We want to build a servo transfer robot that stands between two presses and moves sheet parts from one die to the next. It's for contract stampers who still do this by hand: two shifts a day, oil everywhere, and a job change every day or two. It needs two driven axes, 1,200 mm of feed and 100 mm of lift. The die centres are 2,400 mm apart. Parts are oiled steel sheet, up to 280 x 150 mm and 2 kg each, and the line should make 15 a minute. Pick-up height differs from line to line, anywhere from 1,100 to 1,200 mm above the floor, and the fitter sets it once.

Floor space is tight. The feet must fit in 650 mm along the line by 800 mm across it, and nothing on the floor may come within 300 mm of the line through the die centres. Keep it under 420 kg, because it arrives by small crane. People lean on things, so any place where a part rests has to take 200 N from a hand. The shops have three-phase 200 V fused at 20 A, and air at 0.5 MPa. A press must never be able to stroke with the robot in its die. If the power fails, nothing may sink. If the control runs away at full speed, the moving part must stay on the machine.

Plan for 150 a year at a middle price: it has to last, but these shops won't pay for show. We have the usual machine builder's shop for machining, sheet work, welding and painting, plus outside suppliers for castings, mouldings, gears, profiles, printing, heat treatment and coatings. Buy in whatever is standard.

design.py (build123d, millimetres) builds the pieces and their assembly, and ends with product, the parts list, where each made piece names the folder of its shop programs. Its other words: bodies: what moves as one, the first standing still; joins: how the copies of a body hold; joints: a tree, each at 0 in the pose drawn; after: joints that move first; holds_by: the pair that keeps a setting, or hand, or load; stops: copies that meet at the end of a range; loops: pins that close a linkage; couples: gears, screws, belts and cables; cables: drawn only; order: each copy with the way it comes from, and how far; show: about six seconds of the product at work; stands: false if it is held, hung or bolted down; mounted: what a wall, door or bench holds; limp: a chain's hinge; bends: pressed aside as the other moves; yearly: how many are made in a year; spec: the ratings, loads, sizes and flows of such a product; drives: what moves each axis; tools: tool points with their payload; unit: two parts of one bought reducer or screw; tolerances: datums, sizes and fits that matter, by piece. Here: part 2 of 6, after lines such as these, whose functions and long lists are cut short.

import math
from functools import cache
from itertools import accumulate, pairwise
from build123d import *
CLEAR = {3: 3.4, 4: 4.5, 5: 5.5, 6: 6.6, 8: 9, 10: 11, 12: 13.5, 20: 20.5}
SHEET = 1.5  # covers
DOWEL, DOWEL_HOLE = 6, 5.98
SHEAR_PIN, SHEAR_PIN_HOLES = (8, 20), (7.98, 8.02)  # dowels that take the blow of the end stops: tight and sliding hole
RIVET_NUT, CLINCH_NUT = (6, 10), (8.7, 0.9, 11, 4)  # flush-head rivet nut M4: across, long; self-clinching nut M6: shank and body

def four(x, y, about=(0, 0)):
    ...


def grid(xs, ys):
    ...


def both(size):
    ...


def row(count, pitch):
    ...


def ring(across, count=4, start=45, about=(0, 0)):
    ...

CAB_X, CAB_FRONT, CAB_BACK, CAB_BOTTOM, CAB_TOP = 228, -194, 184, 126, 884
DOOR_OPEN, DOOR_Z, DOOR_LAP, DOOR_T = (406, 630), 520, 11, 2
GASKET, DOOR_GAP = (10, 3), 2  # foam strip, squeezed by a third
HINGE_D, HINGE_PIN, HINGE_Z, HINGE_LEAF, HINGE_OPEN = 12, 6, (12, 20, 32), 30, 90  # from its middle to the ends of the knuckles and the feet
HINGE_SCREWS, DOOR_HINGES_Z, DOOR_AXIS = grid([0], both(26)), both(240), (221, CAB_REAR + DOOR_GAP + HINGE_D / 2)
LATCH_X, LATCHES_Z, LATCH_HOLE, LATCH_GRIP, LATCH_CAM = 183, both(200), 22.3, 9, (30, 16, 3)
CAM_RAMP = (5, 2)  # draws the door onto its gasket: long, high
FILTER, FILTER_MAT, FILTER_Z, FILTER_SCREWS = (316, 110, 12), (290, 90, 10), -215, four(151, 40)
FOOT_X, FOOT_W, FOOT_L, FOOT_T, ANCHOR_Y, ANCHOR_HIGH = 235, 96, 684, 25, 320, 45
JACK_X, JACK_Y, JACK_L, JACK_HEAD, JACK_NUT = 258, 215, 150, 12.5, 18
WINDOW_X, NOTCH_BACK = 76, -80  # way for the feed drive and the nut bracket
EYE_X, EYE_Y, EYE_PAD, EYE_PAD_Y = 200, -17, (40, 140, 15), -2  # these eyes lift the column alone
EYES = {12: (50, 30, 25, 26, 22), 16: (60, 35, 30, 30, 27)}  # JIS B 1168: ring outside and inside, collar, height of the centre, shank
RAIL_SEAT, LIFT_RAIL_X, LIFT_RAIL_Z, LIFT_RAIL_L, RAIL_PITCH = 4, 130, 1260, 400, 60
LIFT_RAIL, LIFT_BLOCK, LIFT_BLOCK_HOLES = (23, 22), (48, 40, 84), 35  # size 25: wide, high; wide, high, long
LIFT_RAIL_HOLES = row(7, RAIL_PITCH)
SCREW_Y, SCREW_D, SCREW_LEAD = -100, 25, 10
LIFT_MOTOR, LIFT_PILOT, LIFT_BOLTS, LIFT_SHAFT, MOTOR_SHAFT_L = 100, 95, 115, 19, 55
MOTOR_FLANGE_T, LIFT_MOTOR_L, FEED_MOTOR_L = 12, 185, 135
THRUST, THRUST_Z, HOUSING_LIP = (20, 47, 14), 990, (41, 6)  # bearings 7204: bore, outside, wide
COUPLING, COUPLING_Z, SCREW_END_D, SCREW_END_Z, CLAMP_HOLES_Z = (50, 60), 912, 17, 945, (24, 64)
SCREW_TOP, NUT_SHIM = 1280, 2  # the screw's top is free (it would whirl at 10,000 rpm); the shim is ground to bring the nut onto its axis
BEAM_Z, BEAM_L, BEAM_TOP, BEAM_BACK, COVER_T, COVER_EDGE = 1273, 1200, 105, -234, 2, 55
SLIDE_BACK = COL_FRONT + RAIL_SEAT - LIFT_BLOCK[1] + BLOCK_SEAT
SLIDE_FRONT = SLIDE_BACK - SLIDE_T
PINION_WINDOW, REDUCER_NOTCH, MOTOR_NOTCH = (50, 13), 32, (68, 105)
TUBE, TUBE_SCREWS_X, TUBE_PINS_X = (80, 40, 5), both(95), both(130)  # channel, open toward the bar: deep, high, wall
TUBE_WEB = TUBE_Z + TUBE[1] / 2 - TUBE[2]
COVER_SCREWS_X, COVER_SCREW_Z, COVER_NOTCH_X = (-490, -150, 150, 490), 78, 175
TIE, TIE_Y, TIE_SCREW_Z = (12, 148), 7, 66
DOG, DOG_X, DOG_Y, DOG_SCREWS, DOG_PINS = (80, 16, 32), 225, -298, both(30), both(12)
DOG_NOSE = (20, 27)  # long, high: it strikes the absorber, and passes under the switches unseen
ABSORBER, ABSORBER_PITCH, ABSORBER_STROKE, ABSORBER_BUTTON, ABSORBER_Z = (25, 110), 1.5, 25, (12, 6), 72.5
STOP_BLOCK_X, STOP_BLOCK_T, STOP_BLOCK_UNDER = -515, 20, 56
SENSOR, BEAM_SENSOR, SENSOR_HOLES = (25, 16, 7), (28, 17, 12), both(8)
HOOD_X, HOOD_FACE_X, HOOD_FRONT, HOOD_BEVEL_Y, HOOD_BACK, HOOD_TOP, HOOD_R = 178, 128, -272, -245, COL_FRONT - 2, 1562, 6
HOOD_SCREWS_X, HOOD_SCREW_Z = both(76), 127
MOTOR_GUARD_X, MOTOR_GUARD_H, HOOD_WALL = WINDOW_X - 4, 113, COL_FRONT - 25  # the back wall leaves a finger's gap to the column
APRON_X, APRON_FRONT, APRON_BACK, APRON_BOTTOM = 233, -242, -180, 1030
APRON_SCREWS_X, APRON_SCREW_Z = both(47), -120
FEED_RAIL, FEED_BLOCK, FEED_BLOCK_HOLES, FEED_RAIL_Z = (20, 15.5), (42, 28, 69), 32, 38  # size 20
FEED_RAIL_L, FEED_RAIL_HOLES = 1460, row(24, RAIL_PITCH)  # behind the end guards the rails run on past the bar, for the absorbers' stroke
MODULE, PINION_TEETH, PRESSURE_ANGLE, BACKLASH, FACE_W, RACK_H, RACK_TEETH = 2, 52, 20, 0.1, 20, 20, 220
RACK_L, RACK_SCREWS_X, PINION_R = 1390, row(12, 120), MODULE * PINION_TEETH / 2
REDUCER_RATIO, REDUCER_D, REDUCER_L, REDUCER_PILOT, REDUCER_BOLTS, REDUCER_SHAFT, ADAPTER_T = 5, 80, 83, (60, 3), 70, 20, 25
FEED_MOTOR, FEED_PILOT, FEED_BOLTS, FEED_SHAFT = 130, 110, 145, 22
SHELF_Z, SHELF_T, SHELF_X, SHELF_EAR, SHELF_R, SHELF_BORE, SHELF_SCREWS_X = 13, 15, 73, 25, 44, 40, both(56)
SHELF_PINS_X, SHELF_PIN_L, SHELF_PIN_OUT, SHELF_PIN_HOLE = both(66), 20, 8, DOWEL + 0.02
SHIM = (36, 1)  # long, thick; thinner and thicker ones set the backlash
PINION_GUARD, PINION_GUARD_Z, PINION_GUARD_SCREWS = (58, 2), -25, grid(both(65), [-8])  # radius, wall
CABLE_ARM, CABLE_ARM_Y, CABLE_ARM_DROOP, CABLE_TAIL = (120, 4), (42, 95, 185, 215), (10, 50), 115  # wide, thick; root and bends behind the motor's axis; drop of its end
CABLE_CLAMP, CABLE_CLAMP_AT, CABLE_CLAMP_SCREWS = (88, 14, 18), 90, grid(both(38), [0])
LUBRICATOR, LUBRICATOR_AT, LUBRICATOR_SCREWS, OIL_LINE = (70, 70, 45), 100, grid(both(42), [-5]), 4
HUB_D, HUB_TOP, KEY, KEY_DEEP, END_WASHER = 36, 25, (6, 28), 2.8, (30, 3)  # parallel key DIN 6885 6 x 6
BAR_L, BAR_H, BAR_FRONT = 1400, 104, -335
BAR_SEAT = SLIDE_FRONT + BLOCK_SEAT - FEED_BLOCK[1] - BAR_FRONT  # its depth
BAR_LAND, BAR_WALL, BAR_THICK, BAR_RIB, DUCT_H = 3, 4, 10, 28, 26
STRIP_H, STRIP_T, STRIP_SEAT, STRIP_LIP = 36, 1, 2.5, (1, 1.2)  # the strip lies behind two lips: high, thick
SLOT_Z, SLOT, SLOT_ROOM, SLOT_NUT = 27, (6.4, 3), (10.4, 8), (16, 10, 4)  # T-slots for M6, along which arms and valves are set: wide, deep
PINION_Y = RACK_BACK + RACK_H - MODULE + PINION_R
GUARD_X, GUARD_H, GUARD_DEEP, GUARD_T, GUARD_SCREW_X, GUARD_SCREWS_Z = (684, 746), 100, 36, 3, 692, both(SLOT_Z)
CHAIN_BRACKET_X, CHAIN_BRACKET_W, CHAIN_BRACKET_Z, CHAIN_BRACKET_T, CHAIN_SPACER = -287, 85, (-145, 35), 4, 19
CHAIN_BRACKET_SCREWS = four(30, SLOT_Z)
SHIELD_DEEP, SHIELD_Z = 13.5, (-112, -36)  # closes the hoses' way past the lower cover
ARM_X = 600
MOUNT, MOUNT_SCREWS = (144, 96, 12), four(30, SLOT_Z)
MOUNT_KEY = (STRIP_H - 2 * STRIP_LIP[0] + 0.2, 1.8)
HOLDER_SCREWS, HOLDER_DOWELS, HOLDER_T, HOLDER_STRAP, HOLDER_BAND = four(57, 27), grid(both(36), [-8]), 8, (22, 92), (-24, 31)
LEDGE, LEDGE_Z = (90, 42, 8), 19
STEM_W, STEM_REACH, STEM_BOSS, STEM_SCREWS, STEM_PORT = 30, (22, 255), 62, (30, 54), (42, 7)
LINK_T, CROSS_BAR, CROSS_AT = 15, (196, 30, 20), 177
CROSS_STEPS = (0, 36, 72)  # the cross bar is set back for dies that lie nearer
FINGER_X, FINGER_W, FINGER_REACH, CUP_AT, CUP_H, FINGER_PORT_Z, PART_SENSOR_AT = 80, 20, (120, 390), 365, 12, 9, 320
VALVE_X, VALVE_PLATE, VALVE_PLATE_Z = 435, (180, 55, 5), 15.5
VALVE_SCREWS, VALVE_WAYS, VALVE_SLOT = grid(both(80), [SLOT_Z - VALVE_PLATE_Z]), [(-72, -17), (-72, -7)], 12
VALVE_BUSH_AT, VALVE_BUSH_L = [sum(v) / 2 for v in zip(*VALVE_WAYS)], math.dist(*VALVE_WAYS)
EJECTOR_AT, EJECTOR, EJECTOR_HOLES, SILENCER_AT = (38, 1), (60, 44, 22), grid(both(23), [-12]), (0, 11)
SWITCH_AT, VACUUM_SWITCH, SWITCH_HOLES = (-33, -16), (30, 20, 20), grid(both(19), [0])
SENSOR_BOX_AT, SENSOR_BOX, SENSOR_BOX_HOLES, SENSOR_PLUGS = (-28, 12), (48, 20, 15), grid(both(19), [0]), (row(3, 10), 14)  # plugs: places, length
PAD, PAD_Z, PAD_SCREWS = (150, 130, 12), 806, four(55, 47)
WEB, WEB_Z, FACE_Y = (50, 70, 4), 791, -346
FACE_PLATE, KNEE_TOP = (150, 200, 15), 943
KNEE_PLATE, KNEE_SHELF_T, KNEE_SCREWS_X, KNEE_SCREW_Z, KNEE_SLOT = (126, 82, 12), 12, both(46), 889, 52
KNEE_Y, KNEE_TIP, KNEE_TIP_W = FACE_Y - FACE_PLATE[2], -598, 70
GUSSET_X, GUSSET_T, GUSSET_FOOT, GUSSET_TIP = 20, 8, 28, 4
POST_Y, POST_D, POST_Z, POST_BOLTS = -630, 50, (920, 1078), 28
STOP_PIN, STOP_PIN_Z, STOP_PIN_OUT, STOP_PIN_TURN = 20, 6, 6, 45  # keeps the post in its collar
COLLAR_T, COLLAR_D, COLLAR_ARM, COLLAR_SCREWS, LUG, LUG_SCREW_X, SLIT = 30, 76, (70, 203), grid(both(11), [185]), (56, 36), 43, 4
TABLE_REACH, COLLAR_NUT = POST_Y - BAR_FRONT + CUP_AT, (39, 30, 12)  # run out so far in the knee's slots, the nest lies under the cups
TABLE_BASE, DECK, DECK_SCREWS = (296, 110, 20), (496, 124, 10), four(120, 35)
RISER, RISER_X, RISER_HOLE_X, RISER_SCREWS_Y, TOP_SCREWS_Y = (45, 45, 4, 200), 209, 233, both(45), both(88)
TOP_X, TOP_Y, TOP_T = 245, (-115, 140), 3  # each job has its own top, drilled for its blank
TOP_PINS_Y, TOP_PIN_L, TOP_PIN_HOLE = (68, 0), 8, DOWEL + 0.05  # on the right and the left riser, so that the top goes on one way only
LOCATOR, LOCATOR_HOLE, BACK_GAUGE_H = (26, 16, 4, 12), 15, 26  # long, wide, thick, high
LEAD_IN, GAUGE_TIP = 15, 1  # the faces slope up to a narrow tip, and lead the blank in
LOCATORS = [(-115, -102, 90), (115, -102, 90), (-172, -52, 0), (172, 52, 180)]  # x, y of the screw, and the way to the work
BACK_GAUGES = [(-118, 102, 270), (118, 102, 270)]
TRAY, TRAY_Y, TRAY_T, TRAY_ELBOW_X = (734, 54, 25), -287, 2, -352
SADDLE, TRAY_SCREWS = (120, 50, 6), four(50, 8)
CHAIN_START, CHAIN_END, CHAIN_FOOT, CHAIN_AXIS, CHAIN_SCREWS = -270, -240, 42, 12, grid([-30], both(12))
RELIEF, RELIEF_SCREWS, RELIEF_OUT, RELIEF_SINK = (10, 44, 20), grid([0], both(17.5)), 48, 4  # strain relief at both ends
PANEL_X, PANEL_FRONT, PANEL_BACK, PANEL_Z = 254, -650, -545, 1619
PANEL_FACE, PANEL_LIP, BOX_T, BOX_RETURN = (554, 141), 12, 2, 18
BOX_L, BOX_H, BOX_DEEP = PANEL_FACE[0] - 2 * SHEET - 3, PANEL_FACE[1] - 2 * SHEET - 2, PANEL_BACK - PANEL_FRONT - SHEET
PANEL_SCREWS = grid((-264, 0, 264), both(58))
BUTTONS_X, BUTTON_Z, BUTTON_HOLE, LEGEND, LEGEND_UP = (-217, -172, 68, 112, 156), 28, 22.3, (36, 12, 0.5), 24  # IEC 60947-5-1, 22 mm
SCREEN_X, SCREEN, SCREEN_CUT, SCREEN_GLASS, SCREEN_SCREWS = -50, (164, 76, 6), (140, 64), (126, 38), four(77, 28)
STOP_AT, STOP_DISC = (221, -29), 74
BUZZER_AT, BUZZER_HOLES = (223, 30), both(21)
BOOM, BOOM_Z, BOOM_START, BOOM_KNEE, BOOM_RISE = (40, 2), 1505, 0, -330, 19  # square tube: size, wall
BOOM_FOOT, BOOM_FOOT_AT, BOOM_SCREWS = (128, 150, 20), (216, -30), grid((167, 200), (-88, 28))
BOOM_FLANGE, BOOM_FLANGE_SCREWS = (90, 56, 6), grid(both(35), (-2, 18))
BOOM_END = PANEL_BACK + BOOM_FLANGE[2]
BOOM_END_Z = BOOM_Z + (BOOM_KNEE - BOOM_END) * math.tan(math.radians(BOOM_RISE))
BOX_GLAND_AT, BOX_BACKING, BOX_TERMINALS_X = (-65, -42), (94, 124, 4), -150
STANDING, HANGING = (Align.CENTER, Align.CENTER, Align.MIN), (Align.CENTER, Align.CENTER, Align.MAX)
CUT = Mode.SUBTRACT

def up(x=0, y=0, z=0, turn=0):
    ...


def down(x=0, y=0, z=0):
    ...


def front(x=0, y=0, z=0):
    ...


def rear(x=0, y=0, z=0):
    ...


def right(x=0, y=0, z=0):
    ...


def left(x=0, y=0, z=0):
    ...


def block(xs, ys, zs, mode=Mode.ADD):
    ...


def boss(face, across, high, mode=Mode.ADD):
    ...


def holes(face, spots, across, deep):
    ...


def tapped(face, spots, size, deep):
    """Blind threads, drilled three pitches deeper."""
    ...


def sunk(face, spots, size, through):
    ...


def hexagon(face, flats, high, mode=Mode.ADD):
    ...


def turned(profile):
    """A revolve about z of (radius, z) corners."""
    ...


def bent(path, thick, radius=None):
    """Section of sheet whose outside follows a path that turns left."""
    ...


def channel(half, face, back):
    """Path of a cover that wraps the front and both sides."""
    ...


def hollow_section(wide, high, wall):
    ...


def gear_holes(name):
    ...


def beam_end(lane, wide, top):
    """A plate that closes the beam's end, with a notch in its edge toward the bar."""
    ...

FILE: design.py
@cache
def make_gate_plate():  # the dog runs out through its notch
    return beam_end(DOG_Y - SLIDE_FRONT, DOG[1] + 6, BAR_H / 2 + DOG[2] + 3)


@cache
def make_end_tie():
    with BuildPart() as tie:
        Box(TIE[0], TIE[1], TIE[0], align=STANDING)
        holes(up(z=TIE[0]), grid([0], both(TIE_SCREW_Z)), 4, TIE[0])
    return tie.part


@cache
def make_stop_block():  # fills the channel, and is welded to its web and both flanges
    deep, _, wall = TUBE
    with BuildPart() as stop:
        block((wall - deep + 0.2, -wall - 0.2), (STOP_BLOCK_UNDER, TUBE_WEB), (0, STOP_BLOCK_T))
        fillet(stop.edges().filter_by(Axis.Z).group_by(Axis.Y)[-1], wall + 1)
        holes(up(z=STOP_BLOCK_T), [(DOG_Y - SLIDE_FRONT, ABSORBER_Z)], ABSORBER[0], STOP_BLOCK_T)
    return stop.part


@cache
def make_beam_cover():
    face, back = -TUBE[0] - COVER_T, BEAM_BACK - SLIDE_FRONT
    with BuildPart() as cover:
        extrude(right() * bent([(back, 1), (back, BEAM_TOP), (face, BEAM_TOP), (face, COVER_EDGE)], COVER_T), BEAM_L / 2, both=True)
        block(both(COVER_NOTCH_X), (-1, back), (0, BEAM_TOP), CUT)
        block(both(MOTOR_NOTCH[0]), (PINION_Y - FEED_MOTOR / 2 - 1 - SLIDE_FRONT, back), (0, BEAM_TOP), CUT)
        holes(front(0, face), grid(COVER_SCREWS_X, [COVER_SCREW_Z]), CLEAR[6], COVER_T)
    return cover.part


HOOD_PATH = [(x, y - SLIDE_FRONT) for x, y in [(-HOOD_X, HOOD_BACK), (-HOOD_X, HOOD_BEVEL_Y), (-HOOD_FACE_X, HOOD_FRONT), (HOOD_FACE_X, HOOD_FRONT), (HOOD_X, HOOD_BEVEL_Y), (HOOD_X, HOOD_BACK)]]
HOOD_H = HOOD_TOP - SHEET - BEAM_Z - BEAM_TOP
GUARD_DEPTH = NOTCH_BACK - 4 - HOOD_BACK


@cache
def make_hood():
    with BuildPart() as hood:
        extrude(bent(HOOD_PATH, SHEET, HOOD_R), HOOD_H, dir=(0, 0, 1))
        holes(front(0, HOOD_FRONT - SLIDE_FRONT), grid(HOOD_SCREWS_X, [HOOD_SCREW_Z - BEAM_TOP]), CLEAR[5], SHEET)
    return hood.part


@cache
def make_hood_lid():
    back = HOOD_WALL - SLIDE_FRONT
    with BuildPart() as lid:
        with BuildSketch() as outline:
            Polygon(*[(x, min(y, back)) for x, y in HOOD_PATH], align=None)
            fillet([v for v in outline.vertices() if v.Y < back - 1], HOOD_R + SHEET)
            with Locations((0, back)):
                Rectangle(2 * MOTOR_GUARD_X, GUARD_DEPTH + HOOD_BACK - HOOD_WALL, align=(Align.CENTER, Align.MIN))
            fillet(outline.vertices().group_by(Axis.Y)[-1], 2 * SHEET)
        extrude(amount=SHEET)
    return lid.part


@cache
def make_motor_guard():
    with BuildPart() as guard:
        extrude(bent(channel(MOTOR_GUARD_X, -GUARD_DEPTH, 0), SHEET), MOTOR_GUARD_H, dir=(0, 0, 1))
    return guard.part


@cache
def make_hood_back():
    with BuildPart() as wall:
        path = [(MOTOR_GUARD_X - SHEET, HOOD_BACK - HOOD_WALL + SHEET), (MOTOR_GUARD_X - SHEET, 0), (HOOD_X - SHEET, 0)]
        extrude(bent(path, SHEET), MOTOR_GUARD_H / 2, both=True)
    return wall.part


@cache
def make_apron():
    with BuildPart() as apron:
        extrude(bent(channel(APRON_X, 0, APRON_BACK - APRON_FRONT), SHEET), BEAM_Z - BEAM_TOP - APRON_BOTTOM, dir=(0, 0, 1))
        holes(front(0, 0, BEAM_Z - APRON_BOTTOM), grid(APRON_SCREWS_X, [APRON_SCREW_Z]), CLEAR[5], SHEET)
    return apron.part


# ---------------------------------------------------------------- feed drive and bar
SHELF_FACE = SLIDE_BACK + SHIM[1] - PINION_Y


def shelf_outline():
    face, ear, tongue = SHELF_FACE, SHELF_FACE + SHELF_EAR, REDUCER_NOTCH - 1
    with BuildSketch(mode=Mode.PRIVATE) as outline:
        Polygon((-SHELF_X, face), (-tongue, face), (-tongue, -SHELF_R), (tongue, -SHELF_R), (tongue, face), (SHELF_X, face), (SHELF_X, ear), (SHELF_R, ear),
                (SHELF_R, SHELF_R), (-SHELF_R, SHELF_R), (-SHELF_R, ear), (-SHELF_X, ear), align=None)
        fillet(outline.vertices().group_by(Axis.Y)[-1], SHELF_R - 4)
        fillet([v for v in outline.vertices() if abs(abs(v.X) - SHELF_R) < 0.01 and abs(v.Y - ear) < 0.01], 4)
    return outline.sketch


@cache
def make_drive_shelf():
    with BuildPart() as shelf:
        extrude(shelf_outline(), SHELF_T)
        holes(up(z=SHELF_T), [(0, 0)], SHELF_BORE, SHELF_T)
        holes(up(z=SHELF_T), [(0, 0)], REDUCER_PILOT[0], REDUCER_PILOT[1] + 1)
        sunk(down(), ring(REDUCER_BOLTS), 6, SHELF_T)
        holes(front(0, SHELF_FACE, SHELF_T / 2), grid(SHELF_SCREWS_X, [0]), CLEAR[8], SHELF_EAR)
        holes(front(0, SHELF_FACE, SHELF_T / 2), grid(SHELF_PINS_X, [0]), SHELF_PIN_HOLE, SHELF_PIN_OUT + 2)
        holes(up(z=SHELF_T), PINION_GUARD_SCREWS, 4, SHELF_T)
    return shelf.part


@cache
def make_mesh_shim():  # hangs on its screw and dowel by open slots
    with BuildPart() as shim:
        with BuildSketch():
            with Locations((SHELF_X - SHELF_SCREWS_X[1] - SHIM[0] / 2, 1.5)):
                RectangleRounded(SHIM[0], SHELF_T + 3, 1)
            for x, wide in ((0, CLEAR[8]), (SHELF_PINS_X[1] - SHELF_SCREWS_X[1], CLEAR[6])):
                SlotCenterPoint((x, -SHELF_T), (x, 0), wide, mode=CUT)
        extrude(amount=SHIM[1])
    return shim.part


@cache
def make_pinion_guard():
    (outside, wall), lug = PINION_GUARD, 4
    with BuildPart() as guard:
        block(both(SHELF_X), (SHELF_FACE, SHELF_FACE + SHELF_EAR), (SHELF_Z - lug, SHELF_Z))
        for radius, low, high, mode in ((outside, PINION_GUARD_Z, SHELF_Z, Mode.ADD), (outside - wall, PINION_GUARD_Z + wall, SHELF_Z - wall, CUT), (SHELF_BORE / 2, 0, SHELF_Z, CUT)):
            with BuildSketch(Plane.XY.offset(low)):
                SlotCenterPoint((0, -outside), (0, 0), 2 * radius)
            extrude(amount=high - low, mode=mode)
        block(both(SHELF_X), (-4 * outside, SHELF_FACE), (PINION_GUARD_Z, SHELF_Z), CUT)
        holes(up(z=SHELF_Z), PINION_GUARD_SCREWS, CLEAR[4], lug)
    return guard.part


ARM_TOP = MOTOR_FLANGE_T + CABLE_ARM[1]
ARM_PATH = [(y, ARM_TOP - drop) for y, drop in zip(CABLE_ARM_Y, accumulate(
    (b - a) * math.tan(math.radians(angle)) for (a, b), angle in zip(pairwise((0, *CABLE_ARM_Y)), (0, 0, *CABLE_ARM_DROOP))))]
CLAMP_SEAT = rear(0, CABLE_ARM_Y[-1], ARM_TOP - CABLE_CLAMP_AT)
LUBRICATOR_SEAT = front(0, CABLE_ARM_Y[-1] - CABLE_ARM[1], ARM_TOP - LUBRICATOR_AT)


@cache
def make_cable_arm():  # carries the beam's cables back over the screw bridge
    (wide, thick), case = CABLE_ARM, FEED_MOTOR / 2 - 4
    corner = 0.7 * FEED_MOTOR + 0.5
    with BuildPart() as arm:
        path = [(CABLE_ARM_Y[-1], ARM_TOP - CABLE_TAIL), *reversed(ARM_PATH)]
        extrude(right() * bent(path, thick), wide / 2, both=True)
        with BuildSketch():
            Polygon((corner, 0), (corner - case, case), (case - corner, case), (-corner, 0), align=None)
        extrude(amount=ARM_TOP, mode=CUT)
        holes(up(z=ARM_TOP), ring(FEED_BOLTS)[:2], CLEAR[8], thick)
        holes(CLAMP_SEAT, CABLE_CLAMP_SCREWS, 4, thick)
        holes(LUBRICATOR_SEAT, LUBRICATOR_SCREWS, 4, thick)
    return arm.part


def pinion_outline():
    """Involute teeth; one points along +x."""
    angle = math.radians(PRESSURE_ANGLE)
    base, root, tip = PINION_R * math.cos(angle), PINION_R - 1.25 * MODULE, PINION_R + MODULE

    def flank(radius, tooth, side):
        roll = math.acos(base / radius)
        half = (math.pi * MODULE - BACKLASH) / 4 / PINION_R + math.tan(angle) - angle - math.tan(roll) + roll
        turn = 2 * math.pi * tooth / PINION_TEETH + side * half
        return Vector(radius * math.cos(turn), radius * math.sin(turn))

    edges = []
    for k in range(PINION_TEETH):
        edges += [Edge.make_three_point_arc(*(flank(r, k, -1) for r in (root, PINION_R, tip))), Edge.make_line(flank(tip, k, -1), flank(tip, k, 1)),
                  Edge.make_three_point_arc(*(flank(r, k, 1) for r in (tip, PINION_R, root))), Edge.make_line(flank(root, k, 1), flank(root, k + 1, -1))]
    return Face(Wire(edges))


@cache
def make_pinion():
    with BuildPart() as pinion:
        extrude(pinion_outline(), FACE_W / 2, both=True)
        boss(up(), HUB_D, HUB_TOP)
        holes(up(z=HUB_TOP), [(0, 0)], REDUCER_SHAFT, HUB_TOP + FACE_W / 2)
        block((0, REDUCER_SHAFT / 2 + KEY_DEEP), both(KEY[0] / 2), (-FACE_W / 2, HUB_TOP), CUT)
    return pinion.part


@cache
def make_rack():
    slope, pitch = math.tan(math.radians(PRESSURE_ANGLE)), math.pi * MODULE
    mouth, root = ((pitch + BACKLASH) / 4 + k * MODULE * slope for k in (1, -1.25))
    floor = RACK_H - 2.25 * MODULE
    teeth = [corner for x in row(RACK_TEETH - 1, pitch) for corner in ((x - mouth, RACK_H), (x - root, floor), (x + root, floor), (x + mouth, RACK_H))]
    with BuildPart() as rack:
        with BuildSketch():
            Polygon((RACK_L / 2, 0), (RACK_L / 2, RACK_H), *reversed(teeth), (-RACK_L / 2, RACK_H), (-RACK_L / 2, 0), align=None)
        extrude(amount=FACE_W / 2, both=True)
        tapped(front(), grid(RACK_SCREWS_X, [0]), 6, 8)
    return rack.part


def bar_section(stock=0):
    """Corners of the extrusion and of its two hollows, with stock on the faces that are milled."""
    top, duct, rebate, land, seat = BAR_H / 2, DUCT_H / 2, STRIP_H / 2 + 0.2, FEED_RAIL_Z - FEED_RAIL[0] / 2 + stock, BAR_SEAT + stock
    (lip, lip_t), wall = STRIP_LIP, SLOT_ROOM[1] + 3
    slot = [(0, SLOT[0] / 2), (SLOT[1], SLOT[0] / 2), (SLOT[1], SLOT_ROOM[0] / 2), (SLOT_ROOM[1], SLOT_ROOM[0] / 2)]
    half = [(BAR_SEAT + BAR_LAND - BAR_THICK, duct), (STRIP_SEAT, duct), (STRIP_SEAT, rebate), (lip_t, rebate), (lip_t, rebate - lip), (0, rebate - lip),
            *[(y, SLOT_Z - z) for y, z in slot], *[(y, SLOT_Z + z) for y, z in reversed(slot)], (0, top - 1), (1, top), (seat, top), (seat, land), (seat + BAR_LAND, land)]
    hollow = [(wall, duct + BAR_WALL), (BAR_SEAT - BAR_THICK, duct + BAR_WALL), (BAR_SEAT - BAR_THICK, top - BAR_THICK), (BAR_RIB, top - BAR_THICK),
              (BAR_RIB - BAR_WALL, top - BAR_WALL), (wall, top - BAR_WALL)]
    return half + [(y, -z) for y, z in reversed(half)], [hollow, [(y, -z) for y, z in hollow]]


def valve_spots(spots):
    """Spots of the valve plate, on the bar, at both arms."""
    return [(side * (VALVE_X + x), VALVE_PLATE_Z + z) for side in both(1) for x, z in spots]


@cache
def make_feed_bar():
    outline, hollows = bar_section()
    with BuildPart() as bar:
        with BuildSketch(Plane.YZ):
            Polygon(*outline, align=None)
            for hollow in hollows:
                Polygon(*hollow, align=None, mode=CUT)
        extrude(amount=BAR_L / 2, both=True)
        holes(rear(0, BAR_SEAT), grid(FEED_RAIL_HOLES, both(FEED_RAIL_Z)), 5, BAR_THICK)
        holes(rear(0, BAR_SEAT + BAR_LAND), grid(RACK_SCREWS_X, [0]), CLEAR[6], BAR_THICK)
        for face in (up(DOG_X, DOG_Y - BAR_FRONT, BAR_H / 2), down(-DOG_X, DOG_Y - BAR_FRONT, -BAR_H / 2)):
            holes(face, grid(DOG_SCREWS, [0]), 6, BAR_THICK)
            holes(face, grid(DOG_PINS, [0]), SHEAR_PIN_HOLES[0], BAR_THICK)
    return bar.part


@cache
def make_duct_strip():  # cut to the arms' pitch; bowed, it springs out past the bar's lips
    with BuildPart() as strip:
        with BuildSketch():
            Rectangle(2 * ARM_X - MOUNT[0] - 1, STRIP_H)
            with Locations((CHAIN_BRACKET_X, 0)):
                RectangleRounded(44, 24, 4, mode=CUT)
            with Locations(*grid(both(VALVE_X + VALVE_WAYS[0][0]), [2])):
                RectangleRounded(14, 24, 4, mode=CUT)
        extrude(amount=STRIP_T)
    return strip.part


@cache
def make_dog():
    with BuildPart() as dog:
        Box(*DOG, align=STANDING)
        block((-DOG[0] / 2 - DOG_NOSE[0], 0), both(DOG[1] / 2), (0, DOG_NOSE[1]))
        sunk(up(z=DOG[2]), grid(DOG_SCREWS, [0]), 6, DOG[2])
        holes(up(z=DOG[2]), grid(DOG_PINS, [0]), SHEAR_PIN_HOLES[1], DOG[2])
    return dog.part


@cache
def make_end_guard():
    inner, outer = (x - GUARD_SCREW_X for x in GUARD_X)
    with BuildPart() as guard:
        extrude(bent([(inner, -GUARD_T), (outer, -GUARD_T), (outer, GUARD_DEEP)], GUARD_T), GUARD_H / 2, both=True)
        holes(front(0, -GUARD_T), grid([0], GUARD_SCREWS_Z), CLEAR[6], GUARD_T)
    return guard.part


@cache
def make_chain_bracket():
    foot, top = CHAIN_BRACKET_Z
    with BuildPart() as bracket:
        path = [(0, top), (0, foot), (TRAY_Y + TRAY[1] / 2 - BAR_FRONT + CHAIN_SPACER + CHAIN_BRACKET_T, foot)]
        extrude(right() * bent(path, CHAIN_BRACKET_T), CHAIN_BRACKET_W / 2, both=True)
        holes(front(), CHAIN_BRACKET_SCREWS, CLEAR[6], CHAIN_BRACKET_T)
        ledge = up(CHAIN_END - CHAIN_BRACKET_X, TRAY_Y - BAR_FRONT + CHAIN_SPACER + CHAIN_BRACKET_T, foot + CHAIN_BRACKET_T)
        holes(ledge, CHAIN_SCREWS, 4, CHAIN_BRACKET_T)
        holes(ledge * Pos(-RELIEF_OUT, 0), RELIEF_SCREWS, 4, CHAIN_BRACKET_T)
    return bracket.part


@cache
def make_hose_shield():
    with BuildPart() as shield:
        extrude(bent(channel(CHAIN_BRACKET_W / 2, -SHIELD_DEEP, 0), SHEET), SHIELD_Z[1] - SHIELD_Z[0], dir=(0, 0, 1))
    return shield.part


@cache
def make_chain_tray():
    long, wide, high = TRAY
    with BuildPart() as tray:
        extrude(right() * bent(channel(wide / 2, 0, high), TRAY_T), long / 2, both=True)
        holes(up(z=TRAY_T), TRAY_SCREWS, CLEAR[5], TRAY_T)
        holes(up(z=TRAY_T), [(TRAY_ELBOW_X, 0)], CLEAR[20], TRAY_T)
        holes(up(CHAIN_START, 0, TRAY_T), CHAIN_SCREWS, CLEAR[4], TRAY_T)
        holes(up(CHAIN_START - RELIEF_OUT, 0, TRAY_T), RELIEF_SCREWS, 4, TRAY_T)
    return tray.part


# ---------------------------------------------------------------- arms
@cache
def make_arm_mount():
    face = up(z=MOUNT[2])
    with BuildPart() as mount:
        with BuildSketch():
            RectangleRounded(*MOUNT[:2], 4)
        extrude(amount=MOUNT[2])
        block(both(MOUNT[0] / 2), both(MOUNT_KEY[0] / 2), (-MOUNT_KEY[1], 0))  # keys into the bar
        sunk(face, MOUNT_SCREWS, 6, MOUNT[2])
        holes(face, HOLDER_SCREWS, 8, MOUNT[2])
        holes(face, HOLDER_DOWELS, DOWEL_HOLE, MOUNT[2] + MOUNT_KEY[1])
    return mount.part


@cache
def make_holder_plate():
    half = HOLDER_SCREWS[-1][0]
    with BuildPart() as plate:
        with BuildSketch() as outline:
            with Locations((0, HOLDER_BAND[0])):
                Rectangle(2 * half, HOLDER_BAND[1] - HOLDER_BAND[0], align=(Align.CENTER, Align.MIN))
            with Locations((-half, 0), (half, 0)):
                Rectangle(*HOLDER_STRAP)
            fillet(outline.vertices(), 4)
        extrude(amount=HOLDER_T)
        holes(up(z=HOLDER_T), HOLDER_SCREWS, CLEAR[8], HOLDER_T)
        holes(up(z=HOLDER_T), HOLDER_DOWELS, DOWEL + 0.05, HOLDER_T)
    return plate.part


@cache
def make_holder_ledge():
    wide, deep, thick = LEDGE
    with BuildPart() as ledge:
        block(both(wide / 2), (-deep, 0), (0, thick))
        fillet(ledge.edges().filter_by(Axis.Z).group_by(Axis.Y)[0], 12)
        holes(up(0, MOUNT[2] + HOLDER_T, thick), [(0, -y) for y in STEM_SCREWS], CLEAR[6], thick)
    return ledge.part


@cache
def make_arm_stem():
    root, tip = STEM_REACH
    with BuildPart() as stem:
        block(both(STEM_W / 2), (-tip, -root), (-LINK_T, 0))
        fillet(stem.edges().filter_by(Axis.Z).group_by(Axis.Y)[0], STEM_W / 2 - 3)
        block(both(STEM_W / 2), (-STEM_BOSS, -root), (0, LEDGE_Z))
        tapped(up(z=LEDGE_Z), [(0, -y) for y in STEM_SCREWS], 6, 14)
        holes(up(), [(0, step - CROSS_AT) for step in CROSS_STEPS], 8, LINK_T)
        holes(right(STEM_W / 2), [(-STEM_PORT[0], STEM_PORT[1])], 5, STEM_W)  # vacuum passage
        holes(down(0, -STEM_PORT[0], -LINK_T), [(0, 0)], 5, 8)
        holes(down(0, -STEM_PORT[0], -LINK_T), [(0, 0)], 4.2, LINK_T + STEM_PORT[1])
    return stem.part


@cache
def make_cross_bar():
    with BuildPart() as bar:
        with BuildSketch():
            SlotOverall(*CROSS_BAR[:2])
        extrude(amount=CROSS_BAR[2])
        holes(up(z=CROSS_BAR[2]), grid((-FINGER_X, 0, FINGER_X), [0]), CLEAR[8], CROSS_BAR[2])
    return bar.part


@cache
def make_finger():
    root, tip = (CROSS_AT - y for y in FINGER_REACH)
    with BuildPart() as finger:
        with BuildSketch():
            with Locations((0, (root + tip) / 2)):
                SlotOverall(root - tip, FINGER_W, rotation=90)
        extrude(amount=LINK_T)
        holes(up(z=LINK_T), [(0, 0)], 8, LINK_T)
        tapped(down(0, CROSS_AT - PART_SENSOR_AT), grid([0], SENSOR_HOLES), 3, 9)
        tapped(down(0, CROSS_AT - CUP_AT), [(0, 0)], 6, 6)
        holes(down(0, CROSS_AT - CUP_AT), [(0, 0)], 5, FINGER_PORT_Z + 2.5)
        holes(left(-FINGER_W / 2, CROSS_AT - CUP_AT, FINGER_PORT_Z), [(0, 0)], 5, 5)
        holes(left(-FINGER_W / 2, CROSS_AT - CUP_AT, FINGER_PORT_Z), [(0, 0)], 4.2, FINGER_W / 2)
    return finger.part


@cache
def make_valve_plate():
    face, thick = up(z=VALVE_PLATE[2]), VALVE_PLATE[2]
    with BuildPart() as plate:
        with BuildSketch():
            RectangleRounded(*VALVE_PLATE[:2], 2)
            SlotCenterPoint(VALVE_BUSH_AT, VALVE_WAYS[0], VALVE_SLOT, mode=CUT)
        extrude(amount=thick)
        holes(face, VALVE_SCREWS, CLEAR[6], thick)
        holes(face * Pos(*EJECTOR_AT), EJECTOR_HOLES, 4, thick)
        holes(face * Pos(*SWITCH_AT), SWITCH_HOLES, 3, thick)
        holes(face * Pos(*SENSOR_BOX_AT), SENSOR_BOX_HOLES, 3, thick)
    return plate.part


# ---------------------------------------------------------------- table
WEB_L = CAB_FRONT - PAD[2] - FACE_Y
KNEE_REACH = KNEE_Y - KNEE_TIP


@cache
def make_table_pad():
    with BuildPart() as pad:
        with BuildSketch():
            RectangleRounded(*PAD[:2], 5)
        extrude(amount=PAD[2])
        holes(up(z=PAD[2]), PAD_SCREWS, CLEAR[12], PAD[2])
        holes(up(z=PAD[2]), [(0, WEB_Z - PAD_Z)], 14, PAD[2])  # vents the web
    return pad.part


@cache
def make_table_web():
    with BuildPart() as web:
        extrude(hollow_section(*WEB), WEB_L)
    return web.part


@cache
def make_tray_saddle():
    with BuildPart() as saddle:
        Box(*SADDLE, align=STANDING)
        holes(up(z=SADDLE[2]), TRAY_SCREWS, 5, SADDLE[2])
    return saddle.part


@cache
def make_table_face():
    wide, high, thick = FACE_PLATE
    with BuildPart() as face:
        block(both(wide / 2), (-high, 0), (0, thick))
        fillet(face.edges().filter_by(Axis.Z), 4)
        holes(up(z=thick), grid(KNEE_SCREWS_X, [KNEE_SCREW_Z - KNEE_TOP]), 12, thick)
    return face.part


@cache
def make_knee_plate():
    wide, high, thick = KNEE_PLATE
    with BuildPart() as plate:
        with BuildSketch():
            Rectangle(wide, high, align=(Align.CENTER, Align.MAX))
            with Locations(*grid(KNEE_SCREWS_X, [KNEE_SCREW_Z - KNEE_TOP + KNEE_SHELF_T])):
                SlotOverall(KNEE_SLOT, CLEAR[12], rotation=90, mode=CUT)
        extrude(amount=thick)
    return plate.part


@cache
def make_knee_shelf():
    root, tip = KNEE_PLATE[0] / 2, KNEE_TIP_W / 2
    with BuildPart() as shelf:
        with BuildSketch():
            Polygon((root, 0), (-root, 0), (-root, -KNEE_PLATE[2]), (-tip, -KNEE_REACH), (tip, -KNEE_REACH), (root, -KNEE_PLATE[2]), align=None)
            with Locations(*[(x, y + POST_Y - KNEE_Y - TABLE_REACH / 2) for x, y in COLLAR_SCREWS]):
                SlotOverall(TABLE_REACH + 10.4, CLEAR[10], rotation=90, mode=CUT)
        extrude(amount=KNEE_SHELF_T)
    return shelf.part


@cache
def make_collar_nut():  # runs between the knee's gussets
    with BuildPart() as nut:
        Box(*COLLAR_NUT, align=STANDING)
        holes(up(z=COLLAR_NUT[2]), [(x, 0) for x, _ in COLLAR_SCREWS], 10, COLLAR_NUT[2])
    return nut.part


@cache
def make_knee_gusset():
    reach, high = KNEE_REACH - KNEE_PLATE[2] - 3, KNEE_PLATE[1]
    with BuildPart() as gusset:
        with BuildSketch():
            Polygon((0, 0), (0, -high), (GUSSET_FOOT, -high), (reach, -GUSSET_TIP), (reach, 0), align=None)
        extrude(amount=GUSSET_T)
    return gusset.part


def collar_outline():
    wide, long = COLLAR_ARM
    with BuildSketch(mode=Mode.PRIVATE) as outline:
        Circle(COLLAR_D / 2)
        Polygon((-wide / 2, long), (-wide / 2, 0), (wide / 2, 0), (wide / 2, long), align=None)
        Rectangle(*LUG, align=(Align.MIN, Align.CENTER))
        Rectangle(LUG[0], SLIT, align=(Align.MIN, Align.CENTER), mode=CUT)
    return outline.sketch


@cache
def make_collar_arm():
    with BuildPart() as arm:
        extrude(collar_outline(), COLLAR_T)
        holes(up(z=COLLAR_T), [(0, 0)], POST_D, COLLAR_T)
        holes(up(z=COLLAR_T), COLLAR_SCREWS, CLEAR[10], COLLAR_T)
        holes(front(LUG_SCREW_X, -LUG[1] / 2, COLLAR_T / 2), [(0, 0)], CLEAR[10], LUG[1] / 2)
        holes(front(LUG_SCREW_X, 0, COLLAR_T / 2), [(0, 0)], 10, LUG[1] / 2)
    return arm.part


@cache
def make_table_post():
    radius, long = POST_D / 2 - 0.02, POST_Z[1] - POST_Z[0]
    with BuildPart() as post:
        turned([(0, 0), (radius - 1, 0), (radius, 1), (radius, long - 1), (radius - 1, long), (0, long)])
        tapped(up(z=long), ring(POST_BOLTS, 3, 90), 8, 18)
        holes(up(turn=STOP_PIN_TURN) * right(POST_D / 2, 0, STOP_PIN_Z), [(0, 0)], DOWEL_HOLE, STOP_PIN - STOP_PIN_OUT + 1)
    return post.part


@cache
def make_table_base():
    with BuildPart() as base:
        with BuildSketch():
            RectangleRounded(*TABLE_BASE[:2], 10)
        extrude(amount=TABLE_BASE[2])
        holes(up(z=TABLE_BASE[2]), ring(POST_BOLTS, 3, 90), CLEAR[8], TABLE_BASE[2])
        holes(up(z=TABLE_BASE[2]), DECK_SCREWS, 8, TABLE_BASE[2])
    return base.part


@cache
def make_table_deck():
    with BuildPart() as deck:
        Box(*DECK, align=STANDING)
        holes(up(z=DECK[2]), [(0, 0)], POST_D, DECK[2])
        holes(up(z=DECK[2]), DECK_SCREWS, CLEAR[8], DECK[2])
        holes(up(z=DECK[2]), grid(both(RISER_HOLE_X), RISER_SCREWS_Y), 8, DECK[2])
    return deck.part


@cache
def make_table_riser():
    wide, high, wall, long = RISER
    hole = RISER_HOLE_X - RISER_X
    with BuildPart() as riser:
        block((0, wide), both(long / 2), (0, high))
        block((wall, wide), both(long / 2), (wall, high - wall), CUT)
        holes(up(z=wall), grid([hole], RISER_SCREWS_Y), CLEAR[8], wall)
        holes(up(z=high), grid([hole], RISER_SCREWS_Y), 18, wall)
        holes(up(z=high), grid([hole], TOP_SCREWS_Y), CLINCH_NUT[0], wall)
        holes(up(z=high), grid([hole], TOP_PINS_Y), DOWEL_HOLE, wall)
    return riser.part


@cache
def make_table_top():
    with BuildPart() as top:
        block(both(TOP_X), TOP_Y, (0, TOP_T))
        fillet(top.edges().filter_by(Axis.Z), 3)
        holes(up(z=TOP_T), grid(both(RISER_HOLE_X), TOP_SCREWS_Y), CLEAR[6], TOP_T)
        holes(up(z=TOP_T), [at[:2] for at in LOCATORS + BACK_GAUGES], CLEAR[6], TOP_T)
        holes(up(z=TOP_T), [(RISER_HOLE_X, TOP_PINS_Y[0])], TOP_PIN_HOLE, TOP_T)
        with BuildSketch(), Locations((-RISER_HOLE_X, TOP_PINS_Y[1])):
            SlotCenterToCenter(3, DOWEL + 0.2)
        extrude(amount=TOP_T, mode=CUT)
    return top.part


def gauge_section(high):
    """Corners (x, z) of a gauge whose face looks along +x."""
    long, _, thick, _ = LOCATOR
    tip = LOCATOR_HOLE - high * math.tan(math.radians(LEAD_IN))
    return [(LOCATOR_HOLE - long, 0), (LOCATOR_HOLE, 0), (tip, high), (tip - GAUGE_TIP, high), (tip - GAUGE_TIP, thick), (LOCATOR_HOLE - long, thick)]


def gauge(high):
    _, wide, thick, _ = LOCATOR
    with BuildPart() as finger:
        with BuildSketch(Plane.XZ):
            Polygon(*gauge_section(high), align=None)
        extrude(amount=wide / 2, both=True)
        holes(up(z=thick), [(0, 0)], CLEAR[6], thick)
    return finger.part


@cache
def make_locator():
    return gauge(LOCATOR[3])


@cache
def make_back_gauge():
    return gauge(BACK_GAUGE_H)


# ---------------------------------------------------------------- panel
BOOM_L, STRUT_L = BOOM_START - BOOM_KNEE, (BOOM_KNEE - BOOM_END) / math.cos(math.radians(BOOM_RISE))


def mitred_tube(long, start, end):
    """Square tube along x; its ends lean about y by these angles."""
    reach = BOOM[0]
    lean = [reach * math.tan(math.radians(angle)) for angle in (start, end)]
    with BuildPart() as tube:
        extrude(right(-reach) * hollow_section(BOOM[0], *BOOM), long + 2 * reach)
        with BuildSketch(Plane.XZ):
            Polygon((-lean[0], -reach), (long - lean[1], -reach), (long + lean[1], reach), (lean[0], reach), align=None)
        extrude(amount=reach, both=True, mode=Mode.INTERSECT)
    return tube.part


@cache
def make_boom_tube():
    return mitred_tube(BOOM_L, 0, -BOOM_RISE / 2)


@cache
def make_boom_strut():
    return mitred_tube(STRUT_L, BOOM_RISE / 2, BOOM_RISE)

@cache
def make_boom_foot():
    with BuildPart() as foot:
        with BuildSketch():
            RectangleRounded(*BOOM_FOOT[:2], 5)
        extrude(amount=BOOM_FOOT[2])
        holes(up(-BOOM_FOOT_AT[0], -BOOM_FOOT_AT[1], BOOM_FOOT[2]), BOOM_SCREWS, CLEAR[8], BOOM_FOOT[2])
        holes(up(-BOOM_FOOT_AT[0], -BOOM_FOOT_AT[1], BOOM_FOOT[2]), [(EYE_X, EYE_Y)], 12, BOOM_FOOT[2])
    return foot.part


@cache
def make_boom_flange():
    with BuildPart() as flange:
        with BuildSketch():
            RectangleRounded(*BOOM_FLANGE[:2], 4)
        extrude(amount=BOOM_FLANGE[2])
        holes(up(z=BOOM_FLANGE[2]), BOOM_FLANGE_SCREWS, 6, BOOM_FLANGE[2])
    return flange.part


@cache
def make_panel_box():
    half, lip = BOX_H / 2, BOX_H / 2 - BOX_RETURN
    with BuildPart() as box:
        path = [(-BOX_DEEP, -lip), (-BOX_DEEP, -half), (0, -half), (0, half), (-BOX_DEEP, half), (-BOX_DEEP, lip)]
        extrude(right() * bent(path, BOX_T), BOX_L / 2 - BOX_T, both=True)
        holes(front(0, -BOX_DEEP), PANEL_SCREWS, RIVET_NUT[0], BOX_T)
        holes(front(BOX_TERMINALS_X, -BOX_T), gear_holes("Panel terminals"), 4, BOX_T)
        holes(rear(0, 0, BOOM_END_Z - PANEL_Z), BOOM_FLANGE_SCREWS, CLEAR[6], BOX_T)
        holes(front(0, -BOX_T), [BOX_GLAND_AT], CLEAR[20], BOX_T)
    return box.part


@cache
def make_box_backing():  # spreads the boom's grip over the back of the box
    with BuildPart() as backing:
        Box(*BOX_BACKING, align=STANDING)
        holes(up(0, BOOM_END_Z - PANEL_Z, BOX_BACKING[2]), BOOM_FLANGE_SCREWS, CLEAR[6], BOX_BACKING[2])
    return backing.part


@cache
def make_panel_end():
    with BuildPart() as end:
        with BuildSketch():
            RectangleRounded(BOX_DEEP, BOX_H, 2 * BOX_T)
        extrude(amount=BOX_T)
    return end.part


BUTTONS = grid(BUTTONS_X, (BUTTON_Z, -BUTTON_Z))


@cache
def make_panel_face():
    wide, high = (size / 2 for size in PANEL_FACE)
    relief = 2 * SHEET + 1
    with BuildPart() as face:
        extrude(front() * bent([(wide, -PANEL_LIP), (wide, 0), (-wide, 0), (-wide, -PANEL_LIP)], SHEET), high - relief, both=True)
        extrude(right() * bent([(high, -PANEL_LIP), (high, 0), (-high, 0), (-high, -PANEL_LIP)], SHEET), wide - relief, both=True)
        holes(up(), PANEL_SCREWS, CLEAR[4], SHEET)
        holes(up(), BUTTONS + [STOP_AT], BUTTON_HOLE, SHEET)
        holes(up(SCREEN_X), SCREEN_SCREWS, CLEAR[3], SHEET)
        holes(up(*BUZZER_AT), grid(BUZZER_HOLES, [0]) + [(0, 0)], CLEAR[3], SHEET)
        block([SCREEN_X + x for x in both(SCREEN_CUT[0] / 2)], both(SCREEN_CUT[1] / 2), (-SHEET, 0), CUT)
    return face.part


# ---------------------------------------------------------------- bought: fasteners and bearings
@cache
def make_screw(standard):
    """ISO 4762 cap screw, ISO 7380 button screw or ISO 4017 bolt, by its name."""
    kind, size = standard.split(" M")
    d, long = (int(v) for v in size.split("x"))
    shank = [(0, -long), (d / 2 - 0.4, -long), (d / 2, 0.4 - long), (d / 2, 0)]
    key = {3: 2.5, 4: 3, 5: 4, 6: 5, 8: 6, 10: 8, 12: 10}.get(d)
    with BuildPart() as screw:
        if kind == "ISO4762":
            r = {3: 5.5, 4: 7, 5: 8.5, 6: 10, 8: 13, 10: 16, 12: 18}[d] / 2
            turned(shank + [(r, 0), (r, 0.9 * d), (0.9 * r, d), (0, d)])
            hexagon(down(z=d), key, 0.55 * d, CUT)
        elif kind == "ISO7380":
            r, high = {3: 5.7, 4: 7.6, 5: 9.5, 6: 10.5, 8: 14}[d] / 2, 0.55 * d
            turned(shank + [(r, 0), (r, 0.15 * high), (0.8 * r, 0.6 * high), (0.48 * r, high), (0, high)])
            hexagon(down(z=high), 0.62 * d, 0.6 * high, CUT)
        else:
            turned(shank + [(0, 0)])
            hexagon(up(), 30, JACK_HEAD)
    return screw.part


@cache
def make_nut(d, flats, high):
    with BuildPart() as nut:
        hexagon(up(), flats, high)
        holes(up(z=high), [(0, 0)], d, high)
    return nut.part


@cache
def make_ring(bore, outside, high):
    """Washers, spacers, round nuts and the rings of bearings."""
    with BuildPart() as annulus:
        boss(up(), outside, high)
        holes(up(z=high), [(0, 0)], bore, high)
    return annulus.part


@cache
def make_pin(d, long):
    with BuildPart() as pin:
        turned([(0, 0), (0.4 * d, 0), (d / 2, 0.1 * d), (d / 2, long - 0.1 * d), (0.4 * d, long), (0, long)])
    return pin.part


@cache
def make_anchor():  # set 110 mm deep in resin; drawn down to the floor only
    with BuildPart() as stud:
        turned([(0, -ANCHOR_HIGH), (6, -ANCHOR_HIGH), (6, -1), (5, 0), (0, 0)])
    return stud.part


@cache
def make_tube_plug():
    with BuildPart() as plug:
        with BuildSketch():
            RectangleRounded(BOOM[0], BOOM[0], 2 * BOOM[1])
        extrude(amount=3)
        with BuildSketch():
            RectangleRounded(BOOM[0] - 2 * BOOM[1], BOOM[0] - 2 * BOOM[1], BOOM[1])
        extrude(amount=-12)
    return plug.part


@cache
def make_standoff(d, flats, high, stud):
    with BuildPart() as standoff:
        hexagon(up(), flats, high)
        boss(down(), d, stud)
        holes(up(z=high), [(0, 0)], d, 0.7 * high)
    return standoff.part


@cache
def make_buffer(across, high, stud, long):
    with BuildPart() as buffer:
        turned([(0, -long), (stud / 2, -long), (stud / 2, 0), (across / 2, 0), (0.42 * across, high), (0, high)])
    return buffer.part


@cache
def make_lifting_eye(size):
    outside, inside, collar, centre, shank = EYES[size]
    with BuildPart() as eye:
        turned([(0, -shank), (size / 2, -shank), (size / 2, 0), (collar / 2, 0), (collar / 2, 3), (0.28 * collar, 0.75 * size - 1), (0, 0.75 * size - 1)])
        with Locations(front(0, 0, centre)):
            Torus((outside + inside) / 4, (outside - inside) / 4)
    return eye.part


@cache
def make_clinch_nut():
    shank, deep, across, high = CLINCH_NUT
    with BuildPart() as nut:
        turned([(3, -deep), (shank / 2, -deep), (shank / 2, 0), (across / 2, 0), (across / 2, high), (3, high)])
    return nut.part


@cache
def make_slot_nut():
    with BuildPart() as nut:
        Box(*SLOT_NUT, align=HANGING)
        holes(up(), [(0, 0)], 6, SLOT_NUT[2])
    return nut.part


@cache
def make_hinge_frame(gap):
    """Two knuckles with their pin and feet, and a bar that stops the door when it is open. The door lies toward -x, the frame toward -y."""
    radius, (middle, knuckle, foot) = HINGE_D / 2, HINGE_Z
    with BuildPart() as hinge:
        boss(up(z=-knuckle), HINGE_PIN, 2 * knuckle)
        for side in both(1):
            block(both(radius), (-radius - gap, -2), (side * middle, side * foot))
            block((0, radius), (-2, HINGE_D), (side * middle, side * knuckle))
            boss(up(z=min(side * middle, side * knuckle)), HINGE_D, knuckle - middle)
        block((0, radius), (radius + 0.5, HINGE_D), both(middle))
        holes(rear(0, -2), HINGE_SCREWS, CLEAR[4], radius + gap)
    return hinge.part


@cache
def make_hinge_leaf():
    half = HINGE_Z[0] - 0.1
    with BuildPart() as leaf:
        boss(up(z=-half), HINGE_D - 0.4, 2 * half)
        block((-HINGE_LEAF, 0), (DOOR_T - HINGE_D / 2, 0), both(half))
        holes(up(z=half), [(0, 0)], HINGE_PIN + 0.1, 2 * half)
    return leaf.part


@cache
def make_latch_body():
    with BuildPart() as body:
        turned([(6.05, 0.5 - LATCH_GRIP), (11, 0.5 - LATCH_GRIP), (11, 0), (14, 0), (14, 3), (12, 5), (8.05, 5), (8.05, 1), (6.05, 1)])
    return body.part


@cache
def make_latch_key():
    with BuildPart() as key:
        turned([(0, -LATCH_GRIP), (6, -LATCH_GRIP), (6, 1.05), (8, 1.05), (8, 23), (0, 23)])
        block(both(18), both(3), (5.5, 22))
        block(both(4), both(1), (11, 23), CUT)  # keyway of the lock
        block(both(4), both(4), (0.2 - LATCH_GRIP - LATCH_CAM[2], -LATCH_GRIP))
        holes(down(z=0.2 - LATCH_GRIP - LATCH_CAM[2]), [(0, 0)], 5, 10)
    return key.part


def make_latch_cam():
    reach, wide, thick = LATCH_CAM
    with BuildPart() as cam:
        with BuildSketch():
            with Locations(((reach - wide / 2) / 2, 0)):
                SlotOverall(reach + wide / 2, wide)
        extrude(amount=-thick)
        face = cam.faces().sort_by(Axis.Z)[-1]
        chamfer(face.edges(), *CAM_RAMP, reference=face)
        boss(down(), wide + 1, thick)
        block(both(4.05), both(4.05), (-thick, 0), CUT)
    return cam.part


@cache
def make_door_gasket():
    wide, high = (size + 2 * DOOR_LAP for size in DOOR_OPEN)
    with BuildPart() as gasket:
        with BuildSketch():
            RectangleRounded(wide, high, 5)
            RectangleRounded(wide - 2 * GASKET[0], high - 2 * GASKET[0], 5, mode=CUT)
        extrude(amount=GASKET[1])
    return gasket.part


@cache
def make_filter_frame():
    with BuildPart() as frame:
        Box(*FILTER, align=STANDING)
        Box(*FILTER_MAT, align=STANDING, mode=CUT)
        with Locations(*grid(row(4, 72), both(22))):
            Box(66, 38, FILTER[2], align=STANDING, mode=CUT)
        holes(down(), FILTER_SCREWS, 4, 10)
    return frame.part


@cache
def make_clamp_lever():
    with BuildPart() as lever:
        turned([(0, -16), (3, -16), (3, 0), (7, 0), (7, 9), (5, 12), (0, 12)])
        boss(right(0, 0, 7), 6, 45)
        with Locations((45, 0, 7)):
            Sphere(4.5)
    return lever.part


# ---------------------------------------------------------------- bought: guides and drives
def rail_section(wide, high, play=0):
    half = [(wide / 2 + play, 0), (wide / 2 + play, 0.3 * high), (wide / 2 - 2.5 + play, 0.45 * high), (wide / 2 - 2.5 + play, 0.62 * high), (wide / 2 + play, 0.78 * high), (wide / 2 + play, high + play)]
    with BuildSketch(Plane.YZ, mode=Mode.PRIVATE) as section:
        Polygon(*half, *[(-y, z) for y, z in reversed(half)], align=None)
    return section.sketch


def rail(size, long, spots, screw, floor):
    with BuildPart() as guide:
        extrude(rail_section(*size), long / 2, both=True)
        with BuildSketch(Plane.XY) as plan:
            Rectangle(long, size[0])
            chamfer(plan.vertices(), 1)  # lead-in for the blocks
        extrude(amount=size[1], mode=Mode.INTERSECT)
        holes(up(z=size[1]), grid(spots, [0]), screw + 1, size[1])
        holes(up(z=size[1]), grid(spots, [0]), {5: 9.5, 6: 11}[screw], size[1] - floor)
    return guide.part


def runner(size, track, pitch, screw):
    wide, high, long = size
    with BuildPart() as carriage:
        block(both(0.35 * long), both(wide / 2), (6, high))
        block(both(long / 2), both(wide / 2 - 1), (6, high - 1))
        extrude(rail_section(*track, 0.04), long / 2, both=True, mode=CUT)
        holes(up(z=high), four(pitch / 2, pitch / 2), screw, 8)
        holes(up(z=high), [(0, 0)], 3, 5)  # oil port
    return carriage.part


@cache
def make_lift_rail():
    return rail(LIFT_RAIL, LIFT_RAIL_L, LIFT_RAIL_HOLES, 6, 13)


@cache
def make_feed_rail():
    return rail(FEED_RAIL, FEED_RAIL_L, FEED_RAIL_HOLES, 5, 7)


@cache
def make_lift_block():
    return runner(LIFT_BLOCK, LIFT_RAIL, LIFT_BLOCK_HOLES, 6)


@cache
def make_feed_block():
    return runner(FEED_BLOCK, FEED_RAIL, FEED_BLOCK_HOLES, 5)


PLUG_X, PLUG_OUT, PLUG_Z, PLUG_D, PLUG_LEG = 18, 18, 48, 26, 24  # motor plugs: beside the middle, behind the case, from its end


def servo(frame, long, pilot, bolts, shaft, mouth):
    """Flange on z = 0, the case below it, two plugs on its +y side whose mouths look up or down."""
    back = frame / 2 - 5
    with BuildPart() as motor:
        with BuildSketch():
            RectangleRounded(frame, frame, 8)
        extrude(amount=-MOTOR_FLANGE_T)
        with BuildSketch(Plane.XY.offset(-MOTOR_FLANGE_T)) as case:
            Rectangle(2 * back, 2 * back)
            chamfer(case.vertices(), 0.23 * frame)
        extrude(amount=MOTOR_FLANGE_T + 28 - long)
        boss(down(z=28 - long), 0.65 * frame, 28)
        boss(up(), pilot - 0.03, 3)
        for x in both(PLUG_X):
            boss(rear(x, back - 10, PLUG_Z - long), PLUG_D, 10 + PLUG_OUT + PLUG_D / 2)
            boss(mouth(x, back + PLUG_OUT, PLUG_Z - long), PLUG_D - 4, PLUG_LEG)
        holes(up(), ring(bolts), CLEAR[8], MOTOR_FLANGE_T)
        holes(up(z=3), [(0, 0)], shaft + 0.1, 63)
    return motor.part


@cache
def make_lift_motor():
    return servo(LIFT_MOTOR, LIFT_MOTOR_L, LIFT_PILOT, LIFT_BOLTS, LIFT_SHAFT, down)


@cache
def make_feed_motor():
    return servo(FEED_MOTOR, FEED_MOTOR_L, FEED_PILOT, FEED_BOLTS, FEED_SHAFT, up)


@cache
def make_motor_shaft(d):
    with BuildPart() as shaft:
        turned([(0, -59.9), (d / 2, -59.9), (d / 2, MOTOR_SHAFT_L - 1), (d / 2 - 1, MOTOR_SHAFT_L), (0, MOTOR_SHAFT_L)])
    return shaft.part


@cache
def make_coupling():
    across, long = COUPLING
    with BuildPart() as coupling:
        turned([(LIFT_SHAFT / 2, 0), (across / 2, 0), (across / 2, 22), (across / 2 - 4, 22), (across / 2 - 4, long - 22), (across / 2, long - 22), (across / 2, long),
                (SCREW_END_D / 2, long), (SCREW_END_D / 2, long / 2), (LIFT_SHAFT / 2, long / 2)])
    return coupling.part


SCREW_THREAD_Z = THRUST_Z - 14


@cache
def make_ball_screw():  # its groove and balls are left out
    collar = THRUST_Z + 2 * THRUST[2]
    steps = [(SCREW_END_D, SCREW_END_Z, SCREW_THREAD_Z), (THRUST[0], SCREW_THREAD_Z, collar), (28, collar, collar + 14), (SCREW_D, collar + 14, SCREW_TOP)]
    with BuildPart() as screw:
        for across, start, end in steps:
            boss(up(z=start - THRUST_Z), across, end - start)
    return screw.part
